**Kick-off: 12 kV outdoor drop-out fuse cutout**

Our rural network customers protect pole-top transformers and branch lines with one fuse cutout per phase. When the fuse blows, it must drop open by itself, so that a crew on the ground can see which phase has gone. A line worker then lifts the fuse carrier off with a hook stick, fits a new link and closes it again. It is never opened under load.

We expect to sell 30,000 a year. They are bought by tender in bulk, so this is a cheap product and cost matters at every step.

What it has to do:
- Rating: 12 kV, 50 Hz, 100 A, supplied with 30 A links; breaking current 6.3 kA.
- Insulation: 75 kV impulse and 42 kV power frequency, in clean inland air, with sun and rain.
- After the fuse blows, the carrier swings at least 100 degrees and stays hanging.
- Opening by hand takes no more than 100 N at the hook stick.
- Either terminal takes a steady conductor pull of 200 N, back towards the cross-arm.
- Mass no more than 6 kg, since it is carried up the pole.
- Closed, no more than 480 mm from end to end along the insulator, to fit the crews' carrying boxes.

What it has to fit:
- The cross-arm: two M12 bolts, 38 mm apart, through a level face.
- The conductors: cable lugs for an M8 stud.
- The hook stick: a hook up to 14 mm thick.

Processes and suppliers are open. Please come back with a complete design, and say plainly which targets are met and which need a type test.

## Design

The fuse has to do two opposite things. While the link is whole, the carrier must be rigid, latched and pressed hard against its contacts. When the link melts, the same carrier must let go with no help. So I let the link itself be the part that holds the mechanism together.

**One porcelain, held at its waist**

The live ends need insulating from the earthed cross-arm and, once open, from each other. Two posts on a steel back bar would do it, but a bar of 34 x 8 mm, 383 mm long, weighs 0.82 kg, more than three times my reserve under 6 kg. One porcelain clamped at mid-height needs no bar. It is 383 mm long with six sheds on each side of the waist. The end plates bring the total to 478 mm. A 30 mm bore right through lets rain out and saves about 0.66 kg.

Fired porcelain strays by about 3%, or 2 mm on the 65 mm seats. Cemented caps would hide that but need curing time and fixtures. I clamp instead: two identical band halves at the waist, with a 4 mm gap between their ears, and a U-bolt at each end. The U-bolts' bows are flattened and sleeved, so that they don't press on the glaze in a line.

The strap slopes 20 degrees to the insulator, so with the strap level the insulator leans forward. The tube leans another 18 degrees, 38 in all, and its weight always wants to carry it outwards.

I size for a conductor pull of 250 N, a quarter over the brief. The upper terminal is 216 mm above the waist, and the strap's slope adds 16 mm by its first hole: 250 N x 232 mm = 58 N m. The net section there is 20.5 x 8 mm, which gives 265 MPa in S355. At 6 mm thick it would be 472 MPa, past yield. The end plates are 5 mm S355. Each U-bolt leg pulls 1.5 kN at 36.4 mm from the centre, which puts about 257 MPa across the 51 mm of lower plate above its window; 4 mm plate would see about 400.

**A link that holds both ends**

The simplest release is a latch at the top alone. My upper contact is a lever on a pin: the link's tail pulls on one side, 53 mm from the pin, and keeps the nose up in a spring notch on the other. When the link parts, the lever turns 30 degrees and the nose drops about 20 mm. But that draws the link's end only 53 x sin 30 = 26 mm, and 24 mm is needed just to bring the lower ferrule out of its sheath. That leaves 2 mm for slack.

So the lower contact is a toggle too. It hangs on a knee pin in the lower clamp, and its foot is the trunnion on which the carrier swings. The lower tail passes round the trunnion and holds the knee straight. When the link melts, the knee can fold by up to 65 degrees, which lowers the tube and pulls the lower tail away. I estimate up to 60 mm of separation from both together.

The trunnion is curled from the same brass strip, 16 mm across and 58 long, with a flat. The bracket's slots are 12.8 mm at the throat and 16.5 in the seat. The D passes the throat only with the tube hanging, so the carrier lifts off when open and is captive when shut.

**Pressing without breaking the link**

At 6.3 kA the first peak is near 15.8 kA, and current crowding through contact spots pushes them apart. I estimate 37 N at the top. The upper leaf is 1 mm phosphor bronze, 35 mm wide, for current and some of the force; a 0.8 mm stainless spring on its back adds the rest. Both are bent 6.5 degrees further than they sit, which I estimate gives 42 N at the nose. The lever turns that into about 30 N in the link. The lower leaf is 1.2 mm thick and presses on the toggle's heel with an estimated 86 N; at 1 mm it would be 50 N, less than the 55 that may push the toe off. That bends the leaf to about 330 MPa, which its spring temper bears. It keeps about 69 N in the link, or 244 MPa in the nichrome, roughly a third of what breaks it cold. Its toe is slit into two fingers, which share the current.

The notch has a 75 degree rear wall, which stops the nose, and a 45 degree front wall, over which a pull on the eye can draw it out. A sheet hood above shields the contact from rain, and its flared wings gather the nose on closing.

The link is a silver element beside a nichrome strain wire, both 0.6 mm. The element is bowed, so the nichrome takes the pull.

**Where the arc burns**

The tube is wound glass and epoxy, 28 mm outside, with a fibre liner of 13 mm bore that gives off gas. Both ends are open. Two folded steel clamps grip the tube; each spacer is 1 mm shorter than its gap, so the bolt squeezes the tube before it comes tight. The upper clamp carries the 17 mm eye.

**Making 30,000 a year**

Most of the metal is sheet, and at this volume dies pay. Plates, clamps, hood and bracket are stamped in steel and zinc-coated. Contacts are stamped and curled from C260 brass, which bears the tight bends; leaves are stamped with their bends across the grain. Contacts and leaves are silvered at the joints. The porcelain is turned from an extruded clay blank, glazed and fired, so it is round with radii everywhere. The pins and the tapped bushes are cold headed, the U-bolts are bent from rod, and the spacers and the fuse tube are cut to length. Screws, nuts, washers, rivets and sleeving are bought.

Assembly starts with the strap welded to its band half before zinc coating; the band is then bolted round the porcelain's waist. The top group is bolted together; the bottom group is riveted, with the lower leaf threaded through the plate to its terminal. Both are clamped to the porcelain in a jig, because their spacing sets the leaf forces. The carrier is built on the bench: clamps, contacts, pins, then the link, pulled taut and screwed down. It is hung, shut and tried.

**Against the brief**

- 100 A: to be tested. The leaves have 36 and 35 mm² of section, less across their holes, and the contacts at least 30; I estimate 25 W lost in all.
- 6.3 kA: to be tested. Blow-off of 37 N against 42 at the top is a thin margin; at the toe it may reach 55 N against 86. The link's steady pull of 69 N has to be tried warm too, at 30 A.
- 75 kV and 42 kV: to be tested. The air gap to the band is 121 mm and the creepage 248, where 120 and 240 are customary, so the gap has little in hand. Five sheds on each side would leave 102 and 206. Clean air would excuse that creepage, since 16 mm/kV x 12 kV = 192 mm is enough there, but not the gap. The sixth shed costs 2 x 22.3 = 44.6 mm of height over both sides. The tube is longer to match and keeps its lean, so its nose stands 44.6 x tan 18 = 14 mm further out, and the upper arm reaches out as far to meet it.
- Sun and rain: glaze, zinc, stainless steel and a painted tube; service life to be tested.
- Swing of 100 degrees: met. The tube's middle lies 19 degrees beyond its axis as seen from the knee, so the bare tube would hang after 180 - 38 - 19 = 123 degrees; the weight of the upper contact carries it a little further. An overswing ends at 156 on a terminal bolt's head, with no buffer. Whether the carrier then stays hanging is to be tested at 6.3 kA, since the D can leave its slots there and it could fall on the crew; if it jumps, the slots must be deeper.
- Opening pull of 100 N: to be tested; I expect 40 to 70 N. High friction could ask 60 N of the link, which holds 69 already.
- Conductor pull of 200 N: strap and plates hold. The band behind the strap is 4 mm thick, since 3 mm would reach yield at 250 N by estimate; 4 mm has (3/4)² = 0.56 of that stress. The estimate is rough, so the band is to be tested.
- 6 kg: met, at 5.77 kg.
- 480 mm: met, at 478 mm. The 2 mm left are for the scatter from the jig, which has to stay within them.
- Cross-arm: met, two 13.5 mm holes at 38 mm.
- Lugs: met, M8 studs with 11 mm to spare beyond the nut.
- Hook: met, 17 mm eye.
- Cost: not costed. One tool makes both band halves, and there are no machined metal pieces beyond drilled holes and threads.

Not yet in the model that follows:
- Deeper slots, if needed: how far the trunnion jumps in the drop test sets their depth, and release waits for that test.

design.py (build123d, millimetres) builds the pieces and their assembly, and ends with product, the parts list, where each made piece names the folder of its shop programs. Its other words: bodies: what moves as one, the first standing still; joins: how the copies of a body hold; joints: a tree, each at 0 in the pose drawn; after: joints that move first; holds_by: the pair that keeps a setting, or hand, or load; lifts_off: kept on by its weight, or free to be pulled out; stops: copies that meet at the end of a range; cables: drawn only; order: each copy with the way it comes from, and how far; show: about six seconds of the product at work; stands: false if it is held, hung or bolted down; mounted: what a wall, door or bench holds; set: formed after fitting; slack: loose by nature, but captive; along: threaded on before the wire is fixed; tube: a soft hose that may be pinched shut; bends: pressed aside as the other moves; limbs: a latch, tab or flap that bends as part of its piece; yearly: how many are made in a year; spec: the ratings, loads, sizes and flows of such a product; turn: leaves its place by turning; tools: tool points with their payload.

FILE: design.py
"""Outdoor drop-out expulsion fuse cutout, 12 kV, 100 A, armed and shut."""
from math import acos, atan, cos, degrees, dist, radians, sin, sqrt, tan

from build123d import *


# Insulator; heights count from its foot, x from its axis
insulator_l, seat_d, core_d, shed_d, recess_d = 383, 65, 61, 91, 34
sheds, shed_pitch, waist, shed_tip_r, shed_root_r, shed_slope = 6, 22.3, 49, 4, 5, 14
recess_depth, drain_d = 25, 30  # the recesses of both ends are one bore, so that rain runs out
seat_r, mid_z = seat_d / 2, insulator_l / 2

# Band and mounting strap
band_t, band_w, band_gap, band_span, band_bolt_y = 4, 25, 4, 116, 47
strap_t, strap_w, strap_l, strap_crown, strap_slope = 8, 34, 100, 8, 20  # one heavy gauge bears a pull of 250 N on a conductor
strap_hole, strap_hole_pitch, strap_hole_end = 13.5, 38, 16  # for two M12 bolts of the cross-arm

# U-bolts
rod_d, leg_l, thread_l, tip_chamfer = 8, 57, 26, 0.6
bow_w, bow_t, bow_leg, bow_taper, sleeve_t, sleeve_leg = 11.5, 4.8, 17, 7, 1.5, 3
leg_y = seat_r + sleeve_t + bow_t / 2

# Both end plates; each terminal is a stud M8, for a lug with an 8.4 hole or a bare conductor
plate_t, plate_r, wing_w, wing_taper, pad_w = 5, 7.5, 22, 9, 35  # one heavy gauge for both, whose wings bear the U-bolts' nuts
m6_hole, m8_hole, spring_washer_t, band_washer_t = 6.6, 9, 2, 1.6
press_t, press_w, press_l, lug_w, lug_r = 4, 34, 33, 9, 2.5

# Upper plate, leaf and hood; their heights count from the top of the arm
arm_z, arm_l, arm_bolt_x, upper_u_z, upper_stud_z = 347, 90, 74, 24, 60
leaf_t, leaf_r, leaf_bend_x, ramp_l, ramp_angle = 1, 2, 107, 27, 25
notch_rear, notch_top, notch_front, notch_rear_l, notch_front_l = 75, 12, 45, 13, 7  # the steep rear wall stops the nose, the front one lets it be pulled out
backing_t, backing_r, backing_over = 0.8, 3.2, 11
guide_back, guide_l, guide_h, guide_flare = 3, 28, 7, 30  # the backing spring's flared ears centre the nose
upper_free = 6.5  # degrees that leaf and backing spring are bent further than they sit: 6.5 mm and 42 N at the nose
hood_t, hood_r, hood_x0, hood_x1, hood_w0, hood_w1 = 1.5, 1.5, 65, 206, 39, 54
hood_wing_angle, hood_wing_h0, hood_wing_h1, drip_angle, drip_h = 50, 13, 42, 35, 8
hood_washer_d, hood_washer_t = 24, 2  # it spreads the leaves' prying to the wings
hood_z = leaf_t + backing_t

# Lower plate, leaf and hinge bracket
lower_w, lower_u_z, lower_stud_z, window_z, window_h = 58, 22, -36, -13, 11
rivet_d, rivet_head, rivet_play, rivet_z, rivet_ys, rivet_sunk = 5, 9, 0.2, 21, (-7.5, 7.5), 0.3  # their heads stay off the glaze
lower_leaf_w, lower_leaf_t, leaf_root_z, neck_l, toe_r, toe_lean, toe_l, toe_z, toe_slit = 30, 1.2, 43, 28, 2, 20, 3.2, -9, 1.2
root_free, neck_free = 1.2, -4.6  # so bent, the free toe stands 4.5 further forward, still behind the slots and clear of the link screw, and presses with 86 N
cheek_t, bracket_w, bracket_z0, bracket_z1, hook_x, hook_z, mouth_z = 2.5, 41, -7, 43, 136, -16, 49.5
lip_rear, lip_front, lip_h, lip_angle = Vector(54, 50), Vector(137.5, 75), 5, 60
trunnion, cradle_d, throat, slot_lean, slot_l, hook_l = Vector(111, 9), 16.5, 12.8, 9, 32, 14.5
dimple, dimple_d, dimple_h = Vector(77, 32), 10, 0.6
lower_face = seat_r + plate_t

# Fuse carrier; x across the tube and z along it count from its lower mouth
lean, tube_d, tube_l = 18, 28, 311
liner_d, bore = 17, 13
clamp_t, clamp_h, upper_gap, lower_gap, clamp_wrap = 2, 32, 11, 15, 100
lower_clamp_z, lower_reach, upper_clamp_z, upper_reach, eye_x, eye_d = 5, 25, 276, 51, 32, 17
upper_bolt, lower_bolt, square_hole = Vector(-24, 288.5), Vector(-27.5, 23.5), 6.5  # for a carriage bolt M6, and a hexagon bolt M8
latch, knee, hinge = Vector(-58, 298), Vector(-45, 23.5), Vector(-46.5, -11)  # pivots of the two contacts, and the trunnion
pin_hole, pin_d, pin_head_d, pin_head_h = 4, 3.7, 6, 1.5
tenon_hole, tenon_d, peen_d, peen_h = 3, 2.8, 4.5, 1.2  # the far end of each pin
spacer_d, clamp_nip = 13, 1  # a spacer is so much shorter than its gap: the bolt squeezes the tube before it comes tight

# Moving contacts; their sizes count from their pivots
contact_t, contact_r, ear_play = 2.5, 2, 0.5
nose, nose_w, nose_return, arm_web_z, ear_x0, ear_x1 = Vector(-33, 25), 35, 7, 8.5, -21, 7
link_pad_x, link_pad_r, trip_angle = 23, 15, 30
horn_x, horn_rise, horn_l, horn_turn, horn_r = 13, 32, 8, 90, 1.5 * contact_t  # the horn leads the tail from the pad over the rim into the bore
trunnion_d, trunnion_l, curl_start, flat_normal, flat_bend, flat_l = 16, 58, 205, 140, 100, 8  # its flat passes the throat only with the tube hanging
shoulder_w, shoulder_l, web_top, lower_screw_z = 33, 4, -4, -26
heel_w, heel_r, heel_l, heel_z = 12, 4.5, 6, -6.5  # the heel reaches back to the lower leaf, which so stays out of the trunnion's way
bush_d, bush_neck, bush_l, bush_grip, tail_washer_t, cone_washer_t = 9.5, 8, 8, 0.1, 1.6, 1.5  # for the link screws, M6
nose_r, web_x = contact_r + contact_t, hinge.X - knee.X - trunnion_d / 2
upper_web, lower_web = (gap + 2 * (clamp_t + ear_play - contact_r) for gap in (upper_gap, lower_gap))
upper_grip, lower_grip = upper_web + 2 * nose_r, lower_web + 2 * nose_r  # over the ears
ear_lift = contact_r - sqrt(contact_r**2 - (contact_r - ear_play) ** 2)  # the clamps' edges stop in the bends of the ears
knee_stop, heel_x = web_x + contact_t + ear_lift, web_x - 2 * heel_r - contact_t

# Fuse link, 30 A: a silver element, and a strain wire that takes the pull, crimped between two bare stranded tails
element_d, element_l, element_pitch, element_z, slack_r, slack_angle = 0.6, 50, 0.7, 157, 20, 15
barrel_l, collar_l, wire_barrel_d, tail_barrel_d, tail_d = 10, 6, 3, 5.7, 3.6
sheath_d, sheath_bore, sheath_l = 11, 9, 70  # the two contacts, as they turn over, draw the parted link right out of it
upper_ferrule_d, lower_ferrule_d = sheath_bore - 0.2, sheath_bore - 1  # the sheath is glued on the one, and the other falls freely out of it
ferrule_z, ferrule_l = element_l / 2 - barrel_l, 2 * barrel_l + collar_l


def polar(start, length, angle):
    return start + Vector(length, 0).rotate(Axis.Z, angle)


def xyz(point, y=0):
    return Vector(point.X, y, point.Y)


def on_tube(point):
    """A point of the carrier, in the insulator's x and z."""
    return trunnion + (point - hinge).rotate(Axis.Z, -lean)


nose_at = on_tube(latch) + nose - Vector(0, arm_z)
toe_at = on_tube(knee + Vector(heel_x - toe_r - lower_leaf_t + (toe_r + lower_leaf_t / 2) / cos(radians(toe_lean)), toe_z))
neck_at = polar(toe_at, neck_l, 90 - lean + toe_lean)
link_pad_z = upper_clamp_z + clamp_h + contact_t / 2 - latch.Y
link_pad = Plane(Rot(Y=lean) * Pos(link_pad_x, 0, link_pad_z))


def outline(*corners):
    """A face through corners (x, y, radius) or (point, radius)."""
    with BuildSketch() as face:
        with BuildLine():
            FilletPolyline([Vector(*c[:-1]) for c in corners], radius=[c[-1] for c in corners], close=True)
        make_face()
    return face.sketch


def strip(t, radii, *points):
    """The section of a strip t thick, bent to these inside radii at the corners of its centre line."""
    with BuildSketch() as section:
        with BuildLine():
            FilletPolyline(points, radius=[r + t / 2 for r in radii])
        trace(line_width=t)
    return section.sketch


def flange(start, end, toward, t, r, angle, shape):
    """A flange on a sheet's edge from start to end; its shape has x along that edge."""
    edge = Plane(start, x_dir=Vector(end) - Vector(start), z_dir=toward)
    with BuildPart() as part:
        with BuildSketch(edge * Rot(X=90)):
            Rectangle(dist(start, end), t, align=(Align.MIN, Align.MAX))
        revolve(axis=Axis(edge.origin + edge.z_dir * r, edge.x_dir), revolution_arc=angle)
        with BuildSketch(edge * Pos(Z=r) * Rot(X=angle) * Pos(Z=-r)):
            add(shape)
        extrude(amount=-t)
    return part.part


def tube(outer, inner, length):
    with BuildPart() as part:
        with BuildSketch():
            Circle(outer / 2)
            Circle(inner / 2, mode=Mode.SUBTRACT)
        extrude(amount=length)
    return part.part


def turned(*corners):
    with BuildPart() as part:
        with BuildSketch(Plane.XZ):
            add(outline(*corners))
        revolve(axis=Axis.Z)
    return part.part


def make_insulator():
    apex, slope = shed_d / 2 - shed_tip_r + shed_tip_r / sin(radians(shed_slope)), tan(radians(shed_slope))
    half = [(drain_d / 2, recess_depth, 6), (recess_d / 2, 0, 2), (seat_r, 0, 3)]
    roots = [seat_r, *[core_d / 2] * (sheds - 1), seat_r]
    for i, (under, over) in enumerate(zip(roots, roots[1:])):
        z = mid_z - waist / 2 - (sheds - 1 - i) * shed_pitch
        half += [(under, z - (apex - under) * slope, shed_root_r), (apex, z, shed_tip_r), (over, z + (apex - over) * slope, shed_root_r)]
    return turned(*half, *[(x, insulator_l - z, r) for x, z, r in reversed(half)])


def band_section():
    ear_x, ear_r, ring_r = (band_gap + band_t) / 2, 1.5 * band_t, seat_r + band_t / 2
    wrap = degrees(acos((ear_x + ear_r) / (ring_r + ear_r)))
    with BuildSketch() as section:
        with BuildLine():
            ring = CenterArc((0, 0), ring_r, -wrap, 2 * wrap)
            bend = JernArc(ring @ 1, ring % 1, ear_r, -wrap)
            ear = Line(bend @ 1, (ear_x, band_span / 2))
            mirror([bend.edge(), ear.edge()], Plane.XZ)
        trace(line_width=band_t)
    return section.sketch


def make_band():
    """The gap between the ears of the two halves takes up the scatter of the porcelain."""
    with BuildPart() as part:
        extrude(band_section(), band_w / 2, both=True)
        ends = part.edges().filter_by(Axis.X).group_by(Axis.Y)
        fillet(ends[0] + ends[-1], band_t)
        with Locations(Plane.YZ), GridLocations(2 * band_bolt_y, 0, 2, 1):
            Hole(m6_hole / 2)
    return part.part


def make_strap():
    ring, half, corner = seat_r + band_t, strap_w / 2, strap_crown - strap_l
    horn = (ring - sqrt(ring**2 - half**2)) / cos(radians(strap_slope))
    with BuildPart() as part:
        with BuildSketch():
            with BuildLine():
                ThreePointArc((horn, -half), (0, 0), (horn, half))  # saddle on the band
                Line((horn, half), (corner, half))
                ThreePointArc((corner, half), (-strap_l, 0), (corner, -half))
                Line((corner, -half), (horn, -half))
            make_face()
            with Locations([(strap_hole_end + i * strap_hole_pitch - strap_l, 0) for i in range(2)]):
                Circle(strap_hole / 2, mode=Mode.SUBTRACT)
        extrude(amount=strap_t)
    return part.part


def bow(wall, leg):
    """The flattened bow of a U-bolt with straight legs, grown by wall."""
    with BuildPart() as part:
        with BuildSketch(Plane.YZ), Locations((leg_y, 0)):
            SlotOverall(bow_w + 2 * wall, bow_t + 2 * wall, rotation=90)
        revolve(axis=Axis.Z, revolution_arc=180)
        extrude(part.faces().filter_by(Plane.YZ), leg, dir=(1, 0, 0))
    return part.part


def make_u_bolt():
    with BuildPart() as part:
        with BuildSketch(Plane.YZ.offset(bow_leg)), Locations((leg_y, 0)):
            SlotOverall(bow_w, bow_t, rotation=90)
        with BuildSketch(Plane.YZ.offset(bow_leg + bow_taper)), Locations((leg_y, 0)):
            Circle(rod_d / 2)
        loft()
        extrude(part.faces().sort_by(Axis.X)[-1], leg_l - bow_leg - bow_taper)
        chamfer(part.edges().group_by(Axis.X)[-1], tip_chamfer)
        mirror(about=Plane.XZ)
        add(bow(0, bow_leg))
    return part.part


def make_sleeve():
    with BuildPart() as part:
        add(bow(sleeve_t, sleeve_leg))
        add(bow(0, bow_leg), mode=Mode.SUBTRACT)
    return part.part


def plate_face(body, u_z, stud_z):
    """An end plate's body with the tapered wings for its U-bolt and the pad of its terminal."""
    tip = leg_y + wing_w / 2 / sin(radians(wing_taper))
    root = tip * tan(radians(wing_taper))
    with BuildSketch() as face:
        add(body)
        SlotCenterPoint((0, (u_z + stud_z) / 2), (0, stud_z), pad_w)
        add(outline((tip, u_z, wing_w / 2), (0, u_z + root, 0), (-tip, u_z, wing_w / 2), (0, u_z - root, 0)))
        fillet(face.vertices().filter_by(lambda v: abs(v.X) < leg_y).sort_by(lambda v: abs(v.Y - u_z))[:4], plate_t / 2)
        with Locations((-leg_y, u_z), (leg_y, u_z), (0, stud_z)):
            Circle(m8_hole / 2, mode=Mode.SUBTRACT)
    return face.sketch


def make_upper_plate():
    x, z = seat_r + plate_t / 2, -plate_t / 2
    body = Rectangle(pad_w, 2 * upper_u_z)
    with BuildPart() as part:
        with BuildSketch(Plane.XZ):
            add(strip(plate_t, [plate_r], (x, upper_stud_z + pad_w), (x, z), (arm_l, z)))
        extrude(amount=leg_y + wing_w, both=True)
        with BuildSketch(Plane.YZ):
            add(plate_face(body, upper_u_z, upper_stud_z))
        extrude(amount=arm_l, mode=Mode.INTERSECT)
        fillet(part.edges().filter_by(Axis.Z).group_by(Axis.X)[-1], plate_t)
        with Locations((arm_bolt_x, 0)):
            Hole(m8_hole / 2)
    return part.part


def make_lower_plate():
    side = [(lower_w / 2, bracket_z1, 4), (lower_w / 2, window_z - 8, 10), (pad_w / 2, window_z - 16, 0)]
    with BuildPart() as part:
        with BuildSketch(Plane.YZ.offset(seat_r)):
            add(plate_face(outline(*side, *[(-y, z, r) for y, z, r in reversed(side)]), lower_u_z, lower_stud_z))
            with Locations((0, window_z)):
                RectangleRounded(lower_leaf_w + 3, window_h, plate_t / 2, mode=Mode.SUBTRACT)  # the leaf passes through to the terminal
        extrude(amount=plate_t)
        with Locations([Plane((seat_r, y, rivet_z), z_dir=(-1, 0, 0)) for y in rivet_ys]):
            CounterSinkHole((rivet_d + rivet_play) / 2, rivet_head / 2 + rivet_sunk, counter_sink_angle=90)
    return part.part


def make_terminal_clamp():
    """Two lugs straddle the pad, so that it can't spin with its nut."""
    with BuildPart() as part:
        with BuildSketch():
            RectangleRounded(press_l, press_w, (press_l - lug_w) / 2 - 1)
            Circle(m8_hole / 2, mode=Mode.SUBTRACT)
        extrude(amount=press_t)
        lug = outline((0, 0, 0), (lug_w, 0, 0), (lug_w, press_t, 2), (0, press_t, 2))
        add(flange((-lug_w / 2, -press_w / 2, 0), (lug_w / 2, -press_w / 2, 0), (0, 0, -1), press_t, lug_r, 90, lug))
        mirror(about=Plane.XZ)
    return part.part


def make_hinge_bracket():
    x, y, lip = lower_face + cheek_t / 2, (bracket_w - cheek_t) / 2, lip_front - lip_rear
    rear, front = polar(trunnion, cradle_d / 2, 180 - slot_lean), polar(trunnion, throat - cradle_d / 2, -slot_lean)
    hook = polar(front, hook_l, 90 - slot_lean)
    with BuildPart() as part:
        with BuildSketch():
            add(strip(cheek_t, [cheek_t] * 2, (2 * hook_x, -y), (x, -y), (x, y), (2 * hook_x, y)))
        extrude(amount=2 * lip_front.Y, both=True)
        with BuildSketch(Plane.XZ):
            add(outline((lower_face, bracket_z0, 0), (lower_face + 3 * cheek_t, bracket_z0, 0), (hook_x, hook_z, 24), (hook_x, hook.Y, 7), (hook, 4), (front, 0), (rear, 0),
                        (polar(rear, slot_l, 90 - slot_lean), 4), (lip_front.X, mouth_z, 1.5), (lip_front, 0), (lip_rear, 0), (lower_face + 3 * cheek_t, bracket_z1, 0), (lower_face, bracket_z1, 0)))
            with Locations(trunnion):
                Circle(cradle_d / 2, mode=Mode.SUBTRACT)
        extrude(amount=bracket_w, both=True, mode=Mode.INTERSECT)
        guide = outline((0, 0, 0), (lip.length, 0, 0), (lip.length, lip_h, 4), (0, lip_h, 2))
        add(flange(xyz(lip_rear, -bracket_w / 2), xyz(lip_front, -bracket_w / 2), (0, -1, 0), cheek_t, cheek_t, lip_angle, guide))
        for depth, mode in ((0, Mode.ADD), (cheek_t, Mode.SUBTRACT)):
            with BuildSketch(Plane.XZ.offset(bracket_w / 2 - depth)), Locations(dimple):
                Circle(dimple_d / 2)
            extrude(amount=dimple_h, mode=mode)
        split(bisect_by=Plane.XZ)
        mirror(about=Plane.XZ)
        with Locations(Plane.YZ), Locations([(y, rivet_z) for y in rivet_ys]):
            Hole((rivet_d + rivet_play) / 2)
    return part.part


def notch_corner(a, b):
    """Where two faces of the notch meet that touch the nose; a and b are their normals."""
    return polar(nose_at, (nose_r + leaf_t / 2) / cos(radians(a - b) / 2), (a + b) / 2)


def make_upper_leaf():
    x, z = seat_r + plate_t + leaf_t / 2, leaf_t / 2
    rear, front = notch_corner(90 + notch_rear, 90 - notch_top), notch_corner(90 - notch_top, 90 - notch_front)
    lip = polar(front, notch_front_l, -notch_front)
    with BuildPart() as part:
        with BuildSketch(Plane.XZ):
            add(strip(leaf_t, [plate_r, 2 * leaf_r, *[leaf_r] * 4], (x, upper_stud_z + pad_w), (x, z), (leaf_bend_x, z),
                      polar(rear, notch_rear_l, 180 + notch_rear), rear, front, lip, polar(lip, ramp_l, ramp_angle)))
        extrude(amount=pad_w / 2, both=True)
        with BuildSketch(Plane.YZ):
            SlotCenterPoint((0, 0), (0, upper_stud_z), pad_w)
            with Locations((0, upper_stud_z)):
                Circle(m8_hole / 2, mode=Mode.SUBTRACT)
        extrude(amount=hood_x1, mode=Mode.INTERSECT)
        fillet(part.edges().filter_by(lambda e: abs(e.length - leaf_t) < 0.01).sort_by(Axis.X)[-2:], 2)
        with Locations((arm_bolt_x, 0)):
            Hole(m8_hole / 2)
    return part.part


def make_backing_spring():
    """It lies on the leaf at the root, and bears on the top of the notch; an ear hangs down at each side of the nose."""
    z, bearing = leaf_t + backing_t / 2, polar(nose_at, nose_r + leaf_t + backing_t / 2, 90 - notch_top)
    bend = polar(bearing, (z - bearing.Y) / sin(radians(notch_top)), 180 - notch_top)
    tip, rear = Pos(xyz(bearing)) * Rot(Y=notch_top) * Pos(Z=-backing_t / 2), Vector(-guide_back, -pad_w / 2)
    front = polar(rear, (guide_back + backing_over) / cos(radians(guide_flare)), -guide_flare)
    ear = outline((0, 0, 0), (guide_l, 0, 2), (guide_l, guide_h, 4), (0, guide_h, 2))
    with BuildPart() as part:
        with BuildSketch(Plane.XZ):
            add(strip(backing_t, [backing_r], (hood_x0, z), bend, bearing))
        extrude(amount=pad_w / 2, both=True)
        fillet(part.edges().filter_by(Axis.Z).group_by(Axis.X)[0], 2)
        with BuildSketch(tip):
            Polygon(rear, front, (front.X, -front.Y), (rear.X, -rear.Y))
        extrude(amount=backing_t)
        add(tip * flange(rear, front, (0, 0, -1), backing_t, backing_r, 90, ear))
        mirror(about=Plane.XZ)
        with Locations((arm_bolt_x, 0)):
            Hole(m8_hole / 2)
    return part.part


def make_hood():
    rear, front, down = (hood_x0, -hood_w0 / 2, 0), (hood_x1, -hood_w1 / 2, 0), (0, 0, -1)
    wing_l, drip_w = dist(rear, front), hood_w1 - 4
    with BuildPart() as part:
        with BuildSketch():
            Polygon(rear, front, (hood_x1, hood_w1 / 2), (hood_x0, hood_w0 / 2))
            with Locations((arm_bolt_x, 0)):
                Circle(m8_hole / 2, mode=Mode.SUBTRACT)
        extrude(amount=hood_t)
        wing = outline((0, 0, 0), (wing_l, 0, 0), (wing_l, hood_wing_h1, 18), (0, hood_wing_h0, 2))
        add(flange(rear, front, down, hood_t, hood_r, hood_wing_angle, wing))
        mirror(about=Plane.XZ)
        drip = outline((0, 0, 0), (drip_w, 0, 0), (drip_w, drip_h, 1.5), (0, drip_h, 1.5))
        add(flange((hood_x1, -drip_w / 2, 0), (hood_x1, drip_w / 2, 0), down, hood_t, hood_r, drip_angle, drip))
    return part.part


def make_lower_leaf():  # its swan neck and toe, which press on the heel of the lower contact
    behind, inside = seat_r - lower_leaf_t / 2, lower_face + cheek_t + lower_leaf_t / 2
    with BuildPart() as part:
        with BuildSketch(Plane.XZ):
            add(strip(lower_leaf_t, [leaf_r, leaf_r, *[2 * leaf_r] * 3, toe_r], (behind, lower_stud_z - pad_w), (behind, window_z), (inside, window_z), (inside, leaf_root_z),
                      polar(neck_at, 7, 150), neck_at, toe_at, polar(toe_at, toe_l, 270 - lean - toe_lean)))
        extrude(amount=lower_leaf_w / 2, both=True)
        with BuildSketch(Plane.YZ):
            SlotCenterPoint((0, leaf_root_z), (0, lower_stud_z), lower_leaf_w)
        extrude(amount=hook_x, mode=Mode.INTERSECT)
        with BuildSketch(Pos(xyz(toe_at)) * Rot(Y=90 + lean - toe_lean)):
            SlotOverall(2 * (neck_l - 3 * leaf_r), toe_slit)  # two fingers share the current, which halves its blow-off force
        extrude(amount=toe_l, both=True, mode=Mode.SUBTRACT)
        with Locations(Plane.YZ.offset(inside + lower_leaf_t)):
            with Locations((0, lower_stud_z)):
                Hole(m8_hole / 2)
            with Locations([(y, rivet_z) for y in rivet_ys]):
                Hole((rivet_d + rivet_play) / 2, 2 * lower_leaf_t)
    return part.part


def make_fuse_tube():
    return tube(tube_d, liner_d, tube_l)


def make_arc_liner():
    return tube(liner_d - 0.1, bore, tube_l)


def tube_clamp(gap, reach, cheek, pivot):
    """A strip folded at reach, troughed for the tube, and cut to the cheek's outline; its bolt draws it shut."""
    y, wrap = (gap + clamp_t) / 2, radians(clamp_wrap / 2)
    crown = (tube_d + clamp_t) / 2 / cos(wrap)
    foot = (crown - y) / tan(wrap)
    side, radii = [(2 * pivot.X, y), (-foot, y), (0, crown), (foot, y), (reach - clamp_t / 2, y)], [clamp_t, tube_d / 2, clamp_t, clamp_t]
    with BuildPart() as part:
        with BuildSketch():
            add(strip(clamp_t, radii + radii[::-1], *side, *[(x, -y) for x, y in reversed(side)]))
        extrude(amount=clamp_h)
        with BuildSketch(Plane.XZ):
            add(cheek)
            with Locations(pivot):
                Circle(pin_hole / 2, mode=Mode.SUBTRACT)
        extrude(amount=tube_d, both=True, mode=Mode.INTERSECT)
    return part.part


def make_lower_clamp():
    """Its straight rear edge stops the lower contact, armed and folded."""
    base = Vector(0, lower_clamp_z)
    pivot = knee - base
    with BuildSketch() as cheek:
        add(outline((lower_reach, 0, 0), (lower_reach, clamp_h, 0), (lower_bolt.X, clamp_h, 10), (pivot + Vector(knee_stop, 1.5 - web_top), 1), (pivot.X + knee_stop, 0, 1)))
        with Locations(lower_bolt - base):
            Circle(m8_hole / 2, mode=Mode.SUBTRACT)
    return tube_clamp(lower_gap, lower_reach, cheek.sketch, pivot)


def make_upper_clamp():
    """The armed contact lies on its top edge, the tripped one on its brow."""
    base, normal = Vector(0, upper_clamp_z), 90 + lean + trip_angle
    pivot = latch - base
    brow = polar(pivot, arm_web_z - contact_t / 2 - ear_lift, normal)
    with BuildSketch() as cheek:
        add(outline((upper_reach, 0, 0), (upper_reach, clamp_h, 0), (pivot.X + 9, clamp_h, 2), (polar(brow, 1.7, normal - 90), 3), (polar(brow, 13, normal + 90), 2), (-22, 0, 6)))
        with Locations((eye_x, clamp_h / 2)):
            Circle(eye_d / 2, mode=Mode.SUBTRACT)  # for the hook stick
        with Locations((eye_x + 7, clamp_h + 3)):
            Circle(6.5, mode=Mode.SUBTRACT)
        with Locations(upper_bolt - base):
            RectangleRounded(square_hole, square_hole, 0.5, mode=Mode.SUBTRACT)
    return tube_clamp(upper_gap, upper_reach, cheek.sketch, pivot)


def make_upper_contact():
    """A lever: the link holds its horn down, and so its nose up in the notch."""
    screw, leg_x, under = Vector(link_pad.origin.X, link_pad.origin.Z), nose.X + nose_r - contact_t / 2, arm_web_z - contact_t / 2
    kink = polar(screw, (arm_web_z - screw.Y) / sin(radians(lean)), 180 - lean)
    neck, ear_l = 1.5 - (screw - kink).length, ear_x1 - ear_x0
    side = [(2 * nose.X, nose_w / 2, 0), (ear_x0 - contact_t, nose_w / 2, 0), (ear_x0 - contact_t, upper_web / 2, 0), (2 * screw.X, upper_web / 2, 0)]
    pad = [(neck, -upper_web / 2, 0), (-6, -link_pad_r, 10), (8, -link_pad_r, 10), (horn_x - 0.5, -upper_web / 2, 0)]
    with BuildSketch() as ear:
        add(outline((0, 0, 0), (ear_l, 0, 0), (ear_l, 15, 6.5), (0, 2, 1)))
        with Locations((-ear_x0, under - contact_r)):
            Circle(tenon_hole / 2, mode=Mode.SUBTRACT)
    with BuildPart() as part:
        with BuildSketch(Plane.XZ):
            with BuildLine():
                web = FilletPolyline(screw, kink, (leg_x, arm_web_z), (leg_x, nose.Y), radius=contact_r + contact_t / 2)
                crest = JernArc(web @ 1, (0, 1), nose_r - contact_t / 2, 90 + notch_rear)
                PolarLine(crest @ 1, nose_return, direction=crest % 1)
            trace(line_width=contact_t)
        extrude(amount=nose_w / 2, both=True)
        with BuildSketch():
            add(outline(*side, *[(x, -y, r) for x, y, r in reversed(side)]))
        extrude(amount=2 * nose.Y, both=True, mode=Mode.INTERSECT)
        with BuildSketch(link_pad):
            add(outline(*pad, *[(x, -y, r) for x, y, r in reversed(pad)]))
        extrude(amount=contact_t / 2, both=True)
        with BuildSketch(link_pad * Rot(X=90)):
            with BuildLine():
                root = Line((0, 0), (horn_x, 0))
                rise = JernArc(root @ 1, root % 1, horn_r, horn_rise)
                ramp = PolarLine(rise @ 1, horn_l, horn_rise)
                JernArc(ramp @ 1, ramp % 1, horn_r, -horn_turn)
            trace(line_width=contact_t)
        extrude(amount=upper_web / 2, both=True)
        add(flange((ear_x0, -upper_web / 2, under), (ear_x1, -upper_web / 2, under), (0, 0, -1), contact_t, contact_r, 90, ear.sketch))
        mirror(about=Plane.XZ)
        with Locations(link_pad):
            Hole(bush_neck / 2)
        with Locations(Plane.XZ.offset(upper_grip / 2)):
            Hole(pin_hole / 2, contact_t)
    return part.part


def make_lower_contact():
    """A toggle: its web runs down into a wide tongue, which is curled into the D of the trunnion, and is hemmed back at the top as a heel."""
    centre, r, inner = hinge - knee, (trunnion_d - contact_t) / 2, web_x + contact_t
    ear_l, pin = web_top - centre.Y - 3, Vector(web_top, -inner - contact_r)
    with BuildSketch() as ear:
        add(outline((0, 0, 0), (ear_l, 0, 0), (ear_l - 5, 6, 1), (9, 3, 10), (pin + Vector(4, 7), 5), (pin + Vector(-7, 7), 6.5), (pin.X - 7, 0.3, 5)))
        with Locations(pin):
            Circle(tenon_hole / 2, mode=Mode.SUBTRACT)
    with BuildPart() as part:
        with BuildSketch(Plane.XZ):
            with BuildLine():
                root = Line((centre.X - r, heel_z - contact_t / 2), (centre.X - r, heel_z))
                hem = JernArc(root @ 1, root % 1, heel_r + contact_t / 2, 180)
                PolarLine(hem @ 1, heel_l, direction=hem % 1)
            trace(line_width=contact_t)
        extrude(amount=heel_w / 2, both=True)
        with BuildSketch(Plane.XZ):
            with BuildLine():
                Line(root @ 0, (centre.X - r, centre.Y))
                CenterArc(centre, r, 180, curl_start - 180)
            trace(line_width=contact_t)
        extrude(amount=lower_web / 2, both=True)
        with BuildSketch(Plane.XZ):
            with BuildLine():
                curl = CenterArc(centre, r, curl_start, flat_normal + 360 - flat_bend - curl_start)
            trace(line_width=contact_t)
        extrude(amount=trunnion_l / 2, both=True)
        # The curl's ends turn in as the flat of the D. Its middle turns out as a shoulder between the cheeks
        for turn, length, y0, y1 in ((flat_bend, flat_l, shoulder_w / 2 + contact_r, trunnion_l / 2), (-90, shoulder_l, 0, shoulder_w / 2)):
            with BuildSketch(Plane.XZ.offset(y0)):
                with BuildLine():
                    corner = JernArc(curl @ 1, curl % 1, contact_r + contact_t / 2, turn)
                    PolarLine(corner @ 1, length, direction=corner % 1)
                trace(line_width=contact_t)
            extrude(amount=y1 - y0)
        add(flange((inner, lower_web / 2, web_top), (inner, lower_web / 2, web_top - ear_l), (1, 0, 0), contact_t, contact_r, 90, ear.sketch))
        mirror(about=Plane.XZ)
        with Locations(Plane.YZ.offset(inner)), Locations((0, lower_screw_z)):
            Hole(bush_neck / 2, contact_t)
        with Locations(Plane.XZ.offset(lower_grip / 2)):
            Hole(pin_hole / 2, contact_t)
    return part.part


def make_bush():  # tapped M6; a screw draws its knurled neck into a contact from behind
    neck = (bush_neck + bush_grip) / 2
    return turned((3, 0, 0), (neck, 0, 0), (neck, -contact_t, 0), (bush_d / 2, -contact_t, 0), (bush_d / 2, -bush_l, 0), (3, -bush_l, 0))


def make_spacer():
    return tube(spacer_d, m8_hole, upper_gap - clamp_nip)


def make_long_spacer():
    return tube(spacer_d, m8_hole, lower_gap - clamp_nip)


def make_element():
    """Its bow keeps it slack beside the strain wire."""
    with BuildPart() as part:
        with BuildLine(Plane.XZ):
            run = Line((0, -element_l / 2), (0, -2 * slack_r * sin(radians(slack_angle))))
            for turn in (slack_angle, -2 * slack_angle, slack_angle):
                run = JernArc(run @ 1, run % 1, slack_r, turn)
            Line(run @ 1, (0, element_l / 2))
        with BuildSketch(Plane.XY.offset(-element_l / 2)):
            Circle(element_d / 2)
        sweep()
    return part.part


def make_strain_wire():
    with BuildPart() as part:
        Cylinder(element_d / 2, element_l)
    return part.part


def ferrule(d):
    """As crimped: a thin barrel on the two wires, a collar that stays round, and a thin barrel on the tail."""
    steps = [(wire_barrel_d, 0, barrel_l), (d, barrel_l, barrel_l + collar_l), (tail_barrel_d, barrel_l + collar_l, ferrule_l)]
    with BuildPart() as part:
        add(turned((0, 0, 0), *[(size / 2, z, 0) for size, *ends in steps for z in ends], (0, ferrule_l, 0)))
        with Locations((0, 0, ferrule_l)):
            Hole(tail_d / 2, barrel_l)
        with Locations(Plane.XY.reverse()), GridLocations(element_pitch, 0, 2, 1):
            Hole(element_d / 2, barrel_l)
    return part.part


def make_upper_ferrule():
    return ferrule(upper_ferrule_d)


def make_lower_ferrule():
    return ferrule(lower_ferrule_d)


def make_sheath():
    return tube(sheath_d, sheath_bore, sheath_l)


def peened_pin(grip):
    """As set: the far ear is peened against a shoulder, so that the pivot stays free."""
    shoulder, end = grip - contact_t, grip + peen_h
    return turned((0, -pin_head_h, 0), (pin_head_d / 2, -pin_head_h, 1.2), (pin_head_d / 2, 0, 0), (pin_d / 2, 0, 0), (pin_d / 2, shoulder, 0),
                  (tenon_d / 2, shoulder, 0), (tenon_d / 2, grip, 0), (peen_d / 2, grip, 0), (peen_d / 2, end, 0.8), (0, end, 0))


def make_pivot_pin():
    return peened_pin(upper_grip)


def make_knee_pin():
    return peened_pin(lower_grip)


def make_bracket_rivet():
    r, grip = rivet_d / 2, plate_t - rivet_sunk + cheek_t + lower_leaf_t
    return turned((0, 0, 0), (rivet_head / 2, 0, 0), (r, rivet_head / 2 - r, 0), (r, grip, 0), (1.6 * r, grip, 0), (1.6 * r, grip + 2, 1.5), (0, grip + 2, 0))


def hexagon(flats, height):
    with BuildPart() as part:
        with BuildSketch():
            RegularPolygon(flats / 2, 6, major_radius=False)
        extrude(amount=height)
        add(turned((0, 0, 0), (flats / 2, 0, 0), ((flats + 1.25 * height) / 2, height / 2, 0), (flats / 2, height, 0), (0, height, 0)), mode=Mode.INTERSECT)
    return part.part


def make_bolt(d, length):
    with BuildPart() as part:
        Cylinder(d / 2, length, align=(Align.CENTER, Align.CENTER, Align.MAX))
        chamfer(part.edges().sort_by(Axis.Z)[0], tip_chamfer)
        add(hexagon(*{6: (10, 4), 8: (13, 5.3)}[d]))
    return part.part


def make_carriage_bolt():
    """DIN 603, M6 x 25."""
    dome_r, head_h, neck_h = 10.9, 3.5, 4
    with BuildPart() as part:
        with Locations((0, 0, head_h - dome_r)):
            Sphere(dome_r)
        split(bisect_by=Plane.XY)
        Box(6, 6, neck_h, align=(Align.CENTER, Align.CENTER, Align.MAX))
        add(turned((0, 0, 0), (2.7, 0, 0), (2.7, -7, 0), (3, -7, 0), (3, tip_chamfer - 25, 0), (3 - tip_chamfer, -25, 0), (0, -25, 0)))
    return part.part


def make_cheese_screw():
    """Large cheese head, M6 x 14."""
    with BuildPart() as part:
        add(turned((0, -14, 0), (3 - tip_chamfer, -14, 0), (3, tip_chamfer - 14, 0), (3, 0, 0), (7, 0, 0), (7, 3.5, 0.8), (0, 3.5, 0)))
        with Locations((0, 0, 3.5)):
            Box(16, 1.6, 3.6, mode=Mode.SUBTRACT)
    return part.part


def make_nut(d, flats, height):
    with BuildPart() as part:
        add(hexagon(flats, height))
        Hole(d / 2)
    return part.part


def make_spring_washer(outer, width, t):
    with BuildPart() as part:
        add(tube(outer, outer - 2 * width, t))
        with Locations(Location((outer / 2, 0, t / 2), (30, 0, 0))):
            Box(outer / 2, 0.5, 4 * t, mode=Mode.SUBTRACT)
    return part.part

X, Y, Z = Vector(1, 0, 0), Vector(0, 1, 0), Vector(0, 0, 1)
up, out = Z.rotate(Axis.Y, lean), X.rotate(Axis.Y, lean)  # along and across the tube
outward, inward, across = Rot(Y=90), Rot(Y=-90), Rot(X=-90)
foot = Pos(Z=pad_w / 2 - lower_stud_z)
middle, top, carrier = foot * Pos(Z=mid_z), foot * Pos(Z=arm_z), foot * Pos(xyz(on_tube(Vector()))) * Rot(Y=lean)
bows = [top * Pos(Z=upper_u_z), foot * Pos(Z=lower_u_z)]
pads = [top * Pos(seat_r + plate_t + leaf_t, 0, upper_stud_z) * outward, foot * Pos(seat_r - lower_leaf_t, 0, lower_stud_z) * inward]
nut_seats = [*[place * Pos(seat_r + plate_t, y) * outward for place in bows for y in (-leg_y, leg_y)],
             *[pad * Pos(Z=press_t) for pad in pads], top * Pos(arm_bolt_x, 0, -plate_t) * Rot(X=180)]
upper_tail, lower_tail = latch + Vector(link_pad_x, link_pad_z + (contact_t + tail_d) / 2), knee + Vector(web_x - tail_d / 2, lower_screw_z)
tail_seats = [carrier * Pos(xyz(upper_tail)) * Pos(Z=-tail_d / 2), carrier * Pos(xyz(lower_tail)) * inward * Pos(Z=-tail_d / 2)]
cone_seats = [seat * Pos(Z=tail_d + tail_washer_t) for seat in tail_seats]
horn_at = latch + Vector(link_pad_x + horn_x, link_pad_z + horn_r) + Vector(horn_l, -2 * horn_r).rotate(Axis.Z, horn_rise)

if __name__ == "__main__":
    band, u_bolt, sleeve, terminal_clamp = make_band(), make_u_bolt(), make_sleeve(), make_terminal_clamp()
    bracket_rivet, bush, link_screw, tail_washer = make_bracket_rivet(), make_bush(), make_cheese_screw(), tube(18, 6.4, tail_washer_t)
    band_bolt, terminal_bolt, band_nut, nut = make_bolt(6, 25), make_bolt(8, 30), make_nut(6, 10, 5.2), make_nut(8, 13, 6.8)
    band_washer, spring_washer, cone_washer = make_spring_washer(11.8, 2.5, band_washer_t), make_spring_washer(14.8, 3, spring_washer_t), tube(14, 6.4, cone_washer_t)
    assembly = Compound(children=[
        foot * make_insulator(),  # Insulator-1
        *[middle * Rot(Z=a) * band for a in (180, 0)],  # Band
        middle * Pos(-seat_r - band_t, 0, -strap_t / 2) * Rot(Y=-strap_slope) * make_strap(),  # Mounting strap-1
        *[middle * Pos(-band_gap / 2 - band_t, y) * inward * band_bolt for y in (-band_bolt_y, band_bolt_y)],  # Band bolt
        *[middle * Pos(band_gap / 2 + band_t, y) * outward * band_washer for y in (-band_bolt_y, band_bolt_y)],  # Band washer
        *[middle * Pos(band_gap / 2 + band_t + band_washer_t, y) * outward * band_nut for y in (-band_bolt_y, band_bolt_y)],  # Band nut
        *[place * u_bolt for place in bows],  # U-bolt
        *[place * sleeve for place in bows],  # Sleeve
        top * make_upper_plate(),  # Upper plate-1
        top * make_upper_leaf(),  # Upper leaf-1
        top * make_backing_spring(),  # Backing spring-1
        top * Pos(Z=hood_z) * make_hood(),  # Hood-1
        top * Pos(arm_bolt_x, 0, hood_z + hood_t) * tube(hood_washer_d, 8.4, hood_washer_t),  # Hood washer-1
        top * Pos(arm_bolt_x, 0, hood_z + hood_t + hood_washer_t) * make_bolt(8, 25),  # Hood bolt-1
        foot * make_lower_plate(),  # Lower plate-1
        foot * make_hinge_bracket(),  # Hinge bracket-1
        foot * make_lower_leaf(),  # Lower leaf-1
        *[foot * Pos(seat_r + rivet_sunk, y, rivet_z) * outward * bracket_rivet for y in rivet_ys],  # Bracket rivet
        *[pad * terminal_clamp for pad in pads],  # Terminal clamp
        *[pad * Pos(Z=-t - plate_t) * Rot(X=180) * terminal_bolt for pad, t in zip(pads, (leaf_t, lower_leaf_t))],  # Terminal bolt
        *[seat * spring_washer for seat in nut_seats],  # Spring washer
        *[seat * Pos(Z=spring_washer_t) * nut for seat in nut_seats],  # Nut
        carrier * make_fuse_tube(),  # Fuse tube-1
        carrier * make_arc_liner(),  # Arc liner-1
        carrier * Pos(Z=upper_clamp_z) * make_upper_clamp(),  # Upper clamp-1
        carrier * Pos(Z=lower_clamp_z) * make_lower_clamp(),  # Lower clamp-1
        carrier * Pos(xyz(upper_bolt, -upper_gap / 2)) * across * make_spacer(),  # Spacer-1
        carrier * Pos(xyz(lower_bolt, -lower_gap / 2)) * across * make_long_spacer(),  # Long spacer-1
        carrier * Pos(xyz(upper_bolt, -upper_gap / 2 - clamp_t)) * Rot(X=90) * make_carriage_bolt(),  # Upper clamp bolt-1
        carrier * Pos(xyz(lower_bolt, -lower_gap / 2 - clamp_t)) * Rot(X=90, Z=lean + 30) * make_bolt(8, 25),  # Lower clamp bolt-1
        carrier * Pos(xyz(upper_bolt, upper_gap / 2 + clamp_t)) * across * band_nut,  # Upper clamp nut-1
        carrier * Pos(xyz(lower_bolt, lower_gap / 2 + clamp_t)) * across * make_nut(8, 13, 4),  # Lower clamp nut-1
        carrier * Pos(xyz(latch)) * Rot(Y=-lean) * make_upper_contact(),  # Upper contact-1
        carrier * Pos(xyz(knee)) * make_lower_contact(),  # Lower contact-1
        carrier * Pos(xyz(latch, -upper_grip / 2)) * across * make_pivot_pin(),  # Pivot pin-1
        carrier * Pos(xyz(knee, -lower_grip / 2)) * across * make_knee_pin(),  # Knee pin-1
        *[seat * bush for seat in tail_seats],  # Bush
        *[seat * Pos(Z=tail_d) * tail_washer for seat in tail_seats],  # Tail washer
        *[seat * cone_washer for seat in cone_seats],  # Link washer
        cone_seats[0] * Pos(Z=cone_washer_t) * link_screw,  # Upper link screw-1
        cone_seats[1] * Pos(Z=cone_washer_t) * link_screw,  # Lower link screw-1
        carrier * Pos(-element_pitch / 2, 0, element_z) * make_element(),  # Fuse element-1
        carrier * Pos(element_pitch / 2, 0, element_z) * make_strain_wire(),  # Strain wire-1
        carrier * Pos(Z=element_z + ferrule_z) * make_upper_ferrule(),  # Upper ferrule-1
        carrier * Pos(Z=element_z - ferrule_z) * Rot(X=180) * make_lower_ferrule(),  # Lower ferrule-1
        carrier * Pos(Z=element_z + element_l / 2 + collar_l - sheath_l) * make_sheath(),  # Sheath-1
    ])


def made(folder, material, finish, **words):
    return {"folder": folder, "material": material, "finish": finish, **words}


def put(*copies, way=Z, travel=50):
    return {"put": copies, "from": way.normalized(), "travel": travel}


def at(*point):
    """A point of the carrier, in the product's frame."""
    return (carrier * Pos(xyz(Vector(*point)))).position


steel, plated = ("structural steel S355", "zinc steel"), {"material": "zinc steel", "finish": "zinc steel"}
swing_angle, leaf_lift, knee_angle = 156.5, 3.4, 2 * degrees(atan(web_top / knee_stop))
socket, loop = element_l / 2 + collar_l, (6 + tail_d) / 2
product = {
    "name": "Drop-out fuse cutout",
    "yearly": 30000,
    "pieces": {
        "Insulator": made("insulator", "porcelain", "#2a1012 glaze"),
        "Band": made("band", *steel),
        "Mounting strap": made("strap", *steel),
        "U-bolt": made("u_bolt", "mild steel S235", "zinc steel"),
        "Upper plate": made("upper_plate", *steel),
        "Lower plate": made("lower_plate", *steel),
        "Terminal clamp": made("terminal_clamp", "steel DC01", "zinc steel"),
        "Hood": made("hood", *steel),
        "Hinge bracket": made("hinge_bracket", *steel),
        # The leaves are of the low-tin conductor grade, C50500 in spring temper, with 48 % of copper's conductivity
        "Upper leaf": made("upper_leaf", "phosphor bronze", "phosphor bronze"),  # leaves and contacts are silvered at every joint of the current's path
        "Lower leaf": made("lower_leaf", "phosphor bronze", "phosphor bronze"),
        "Backing spring": made("backing_spring", "stainless spring steel 301", "stainless steel", flexible=True),
        "Fuse tube": made("fuse_tube", "filament-wound GRP", "#b9a53a paint"),
        "Arc liner": made("arc_liner", "insulation winding", "#4a3028 plastic"),  # vulcanised fibre
        "Upper clamp": made("upper_clamp", *steel),
        "Lower clamp": made("lower_clamp", *steel),
        "Upper contact": made("upper_contact", "brass C260", "brass"),
        "Lower contact": made("lower_contact", "brass C260", "brass"),
        "Pivot pin": made("pivot_pin", "stainless steel 304", "stainless steel", set=True),
        "Knee pin": made("knee_pin", "stainless steel 304", "stainless steel", set=True),
        "Spacer": made("spacer", "mild steel S235", "zinc steel"),
        "Long spacer": made("long_spacer", "mild steel S235", "zinc steel"),
        "Bush": made("bush", "cold-heading steel C10C", "zinc steel"),
        "Fuse element": made("element", "fine silver", "silver"),
        "Strain wire": made("strain_wire", "nichrome", "nichrome"),
        "Upper ferrule": made("upper_ferrule", "copper ETP", "copper", set=True),
        "Lower ferrule": made("lower_ferrule", "copper ETP", "copper", set=True),
        "Sheath": made("sheath", "insulation winding", "#c8b48c plastic"),
        "Sleeve": {"bought": "heat-shrink sleeving 15, heavy wall", "material": "TPE", "finish": "#a8242c plastic", "grams": 8},
        "Upper clamp bolt": {"bought": "carriage bolt M6 x 25, DIN 603, class 4.6, zinc plated", "grams": 7.8, **plated,
                             "threads": [{"male": True, "d": 6, "pitch": 1, "from": [0, 0, -25], "to": [0, 0, -7]}]},
        "Lower clamp bolt": {"bought": "ISO4017 M8x25"},
        "Upper clamp nut": {"bought": "ISO4032 M6"},
        "Lower clamp nut": {"bought": "ISO4035 M8"},
        "Bracket rivet": {"bought": "countersunk rivet 5 x 14", "grams": 2.4, "set": True, **plated},
        "Spring washer": {"bought": "spring lock washer M8, DIN 127 B, 8.1 x 14.8 x 2", "grams": 1.6, **plated},
        "Band bolt": {"bought": "ISO4017 M6x25"},
        "Band washer": {"bought": "spring lock washer M6, DIN 127 B, 6.1 x 11.8 x 1.6", "grams": 0.9, **plated},
        "Band nut": {"bought": "ISO4032 M6"},
        "Hood bolt": {"bought": "ISO4017 M8x25"},
        "Hood washer": {"bought": "large or penny washer ISO7093 M8, 24 x 2, zinc steel", "grams": 6.2, **plated},
        "Terminal bolt": {"bought": "ISO4017 M8x30"},
        "Nut": {"bought": "ISO4032 M8"},
        **{f"{end} link screw": {"bought": "slotted large cheese head screw M6 x 14, GB/T 833", "grams": 6, **plated,  # tightened to 2.5 N m
                                 "threads": [{"male": True, "d": 6, "pitch": 1, "from": [0, 0, -14], "to": [0, 0, 0]}]} for end in ("Upper", "Lower")},
        "Tail washer": {"bought": "large or penny washer ISO7093 M6, 18 x 1.6, zinc steel", "grams": 2.8, **plated},
        "Link washer": {"bought": "conical spring washer M6, DIN 6796, 6.4 x 14 x 1.5", "grams": 1.4, **plated},  # drawn flat
    },
    "bodies": {
        "base": [],
        "toggle": ["Lower contact-1", "Lower link screw-1", "Link washer-2", "Tail washer-2", "Bush-2", "Knee pin-1"],
        "tube": ["Fuse tube-1", "Arc liner-1", "Upper clamp-1", "Lower clamp-1", "Spacer-1", "Long spacer-1", "Upper clamp bolt-1", "Lower clamp bolt-1", "Upper clamp nut-1", "Lower clamp nut-1"],
        "latch": ["Upper contact-1", "Upper link screw-1", "Link washer-1", "Tail washer-1", "Bush-1", "Pivot pin-1"],
        "link": ["Upper ferrule-1", "Lower ferrule-1", "Fuse element-1", "Strain wire-1", "Sheath-1"],
    },
    "joins": [
        # Band and U-bolts clamp the porcelain by their nuts: 1.8 N m on the band and 2.5 N m on the U-bolts give 1.5 kN each.
        # That closes the spring washers, which lock the nuts and follow the sleeves as they settle.
        ["Mounting strap-1", "Band-1", "weld"],  # MIG fillets, above and below
        ["Bracket rivet-1", "Lower leaf-1", "stake"], ["Bracket rivet-2", "Lower leaf-1", "stake"],
        ["Arc liner-1", "Fuse tube-1", "glue"],
        ["Upper clamp-1", "Fuse tube-1", "clamp"], ["Lower clamp-1", "Fuse tube-1", "clamp"],  # drawn snug, before the bolts take up the nip
        ["Pivot pin-1", "Upper contact-1", "stake"], ["Knee pin-1", "Lower contact-1", "stake"],
        ["Upper clamp nut-1", "Upper clamp bolt-1", "glue"], ["Lower clamp nut-1", "Lower clamp bolt-1", "glue"],  # thread locker
        ["Bush-1", "Upper contact-1", "press"], ["Bush-2", "Lower contact-1", "press"],
        *[[name, f"{end} ferrule-1", "crimp"] for name in ("Fuse element-1", "Strain wire-1") for end in ("Upper", "Lower")], ["Sheath-1", "Upper ferrule-1", "glue"],
    ],
    "joints": [
        {"name": "swing", "type": "hinge", "on": "base", "moves": "toggle", "at": at(hinge), "axis": Y, "range": [0, swing_angle], "after": {"leaf": leaf_lift}, "holds_by": ["leaf", "Upper contact-1"], "lifts_off": True},
        {"name": "knee", "type": "hinge", "on": "toggle", "moves": "tube", "at": at(knee), "axis": -Y, "range": [0, knee_angle], "after": {"swing": 120}, "holds_by": "load"},
        {"name": "trip", "type": "hinge", "on": "tube", "moves": "latch", "at": at(latch), "axis": -Y, "range": [0, trip_angle], "after": {"swing": 10}, "holds_by": "load"},
        {"name": "twist", "type": "hinge", "on": "tube", "moves": "link", "at": at(0, element_z), "axis": up, "slack": True},
    ],
    "stops": [
        {"joint": "swing", "at": 0, "between": ["Upper contact-1", "leaf"]},
        {"joint": "swing", "at": swing_angle, "between": ["Lower clamp-1", "Terminal bolt-2"]},
        *[{"joint": "knee", "at": angle, "between": ["Lower clamp-1", "Lower contact-1"]} for angle in (0, knee_angle)],
        *[{"joint": "trip", "at": angle, "between": ["Upper contact-1", "Upper clamp-1"]} for angle in (0, trip_angle)],
    ],
    "limbs": [{"name": "leaf", "of": "Upper leaf-1", "box": [[leaf_bend_x - leaf_r, -pad_w, -pad_w], [hood_x1, pad_w, hood_z]],
               "at": top.position + (leaf_bend_x - leaf_r, 0, leaf_t / 2), "axis": -Y, "range": [0, leaf_lift], "after": {"swing": 1}}],
    "bends": [["Backing spring-1", "Upper leaf-1"]],
    "cables": [
        {"d": tail_d, "finish": "copper", "through": [
            ["link", at(0, element_z + socket), up], ["tube", at(-4, tube_l - 8), up],
            *[["latch", at(polar(horn_at, horn_r + (contact_t + tail_d) / 2, angle)), up.rotate(Axis.Y, -angle)] for angle in (0, 60, 90 + horn_rise)],
            ["latch", at(upper_tail) - Y * loop, -out], ["latch", at(upper_tail) - out * loop, Y], ["latch", at(upper_tail) + Y * loop, out]]},
        {"d": tail_d, "finish": "copper", "through": [
            ["link", at(0, element_z - socket), -up], ["tube", at(-3, 8), -up], ["tube", at(-liner_d / 2, -3), -out - up / 2],
            ["toggle", at(polar(hinge, (trunnion_d + tail_d) / 2, 270)), -out], ["toggle", at(lower_tail.X, hinge.Y), up],
            ["toggle", at(lower_tail) - Y * loop, up], ["toggle", at(lower_tail) + up * loop, Y], ["toggle", at(lower_tail) + Y * loop, -up]]},
    ],
    "order": [
        put("Insulator-1"),
        {"group": "mount", "steps": [put("Band-1"), put("Mounting strap-1", way=-X)]},
        put("@mount", way=-X), put("Band-2", way=X), put("Band bolt-1", "Band bolt-2", way=-X), put("Band washer-1", "Band washer-2", way=X), put("Band nut-1", "Band nut-2", way=X),
        {"group": "top", "steps": [
            put("Upper plate-1"), put("Upper leaf-1", way=X + Z), put("Backing spring-1"), put("Hood-1"), put("Hood washer-1"), put("Hood bolt-1"), put("Spring washer-7", way=-Z), put("Nut-7", way=-Z),
            put("Terminal bolt-1", way=-X), put("Terminal clamp-1", way=X), put("Spring washer-5", way=X), put("Nut-5", way=X)]},
        {"group": "bottom", "steps": [
            put("Lower plate-1"), put("Hinge bracket-1", way=X),
            put("Lower leaf-1", way=X, travel=160) | {"turn": {"at": foot.position + ((seat_r + lower_face + cheek_t) / 2, 0, window_z), "axis": Y, "angle": 90}},
            put("Bracket rivet-1", "Bracket rivet-2", way=-X), put("Terminal bolt-2", way=X), put("Terminal clamp-2", way=-X), put("Spring washer-6", way=-X), put("Nut-6", way=-X)]},
        *[{"group": f"bow {i}", "steps": [put(f"U-bolt-{i}"), {"put": [f"Sleeve-{i}"], "along": f"U-bolt-{i}"}]} for i in (1, 2)],
        put("@bow 1"), put("@bow 2", way=-Z), put("@top", "@bottom", way=X),  # spaced in a jig, which sets the leaf's force
        put(*[f"Spring washer-{i}" for i in range(1, 5)], way=X), put(*[f"Nut-{i}" for i in range(1, 5)], way=X),
        {"group": "link", "steps": [put("Lower ferrule-1"), put("Strain wire-1", way=up), put("Fuse element-1", way=up), put("Upper ferrule-1", way=up), put("Sheath-1", way=up, travel=sheath_l + 5)]},
        {"group": "latch", "steps": [put("Upper contact-1"), put("Bush-1", way=-up)]},
        {"group": "toggle", "steps": [put("Lower contact-1"), {"put": ["Bush-2"], "path": [out * (contact_t + 0.5), up * 50]}]},
        {"group": "carrier", "steps": [
            put("Fuse tube-1"), put("Arc liner-1", way=up, travel=tube_l + 5), put("Upper clamp-1", way=up), put("Lower clamp-1", way=-up),
            put("Spacer-1", "Long spacer-1", way=-out), put("Upper clamp bolt-1", "Lower clamp bolt-1", way=-Y), put("Upper clamp nut-1", "Lower clamp nut-1", way=Y),
            put("@latch", way=up), put("@toggle", way=-X), put("Pivot pin-1", "Knee pin-1", way=-Y), put("@link", way=up, travel=tube_l),
            put("Tail washer-1", way=up), put("Link washer-1", way=up), put("Upper link screw-1", way=up),
            put("Tail washer-2", way=-out), put("Link washer-2", way=-out), put("Lower link screw-1", way=-out)]},
        {"put": ["@carrier"], "turn": {"at": at(hinge), "axis": Y, "angle": flat_normal - lean + slot_lean}, "path": [Z.rotate(Axis.Y, slot_lean) * 19, X * 7 + Z * 4, X * 120 + Z * 10]},
    ],
    "show": [
        {"move": {"trip": trip_angle, "swing": 30, "knee": 27}, "seconds": 1},  # the link melts: the nose drops and the knee folds
        {"move": {"swing": 148, "knee": 15}, "seconds": 1.5},  # the tube falls and hangs
        {"move": {"trip": 0, "knee": 0, "swing": 140}, "seconds": 0.8},
        {"move": {"swing": 5}, "seconds": 1.6},
        {"move": {"swing": 2.5, "leaf": leaf_lift}, "seconds": 0.5},  # the nose lifts the leaf
        {"move": {"swing": 0.2}, "seconds": 0.4},
        {"move": {"swing": 0, "leaf": 0}, "seconds": 0.2},  # and the notch snaps over it
    ],
    "stands": False,
    "mounted": ["Mounting strap-1"],
    "spec": {"volts": 12000, "amps": 100, "hz": 50, "ka": 6.3, "bil_kv": 75, "watts_lost": 25, "grams": 5770,
             "loads": [{"on": "Upper clamp-1", "newtons": 200, "way": -out, "at": at(eye_x, upper_clamp_z + clamp_h / 2)},  # the stick thrusts it home
                       *[{"on": f"Terminal bolt-{i}", "newtons": 250, "way": -X} for i in (1, 2)]],  # a pull on a conductor
             "mates": [["Terminal bolt-1", "stud M8"], ["Terminal bolt-2", "stud M8"], ["Mounting strap-1", f"holes {strap_hole_pitch}"]],
             "swap": {"pull": Z, "grip": "Upper clamp-1", "release": "swing", "live": True, "tools": True}},
}
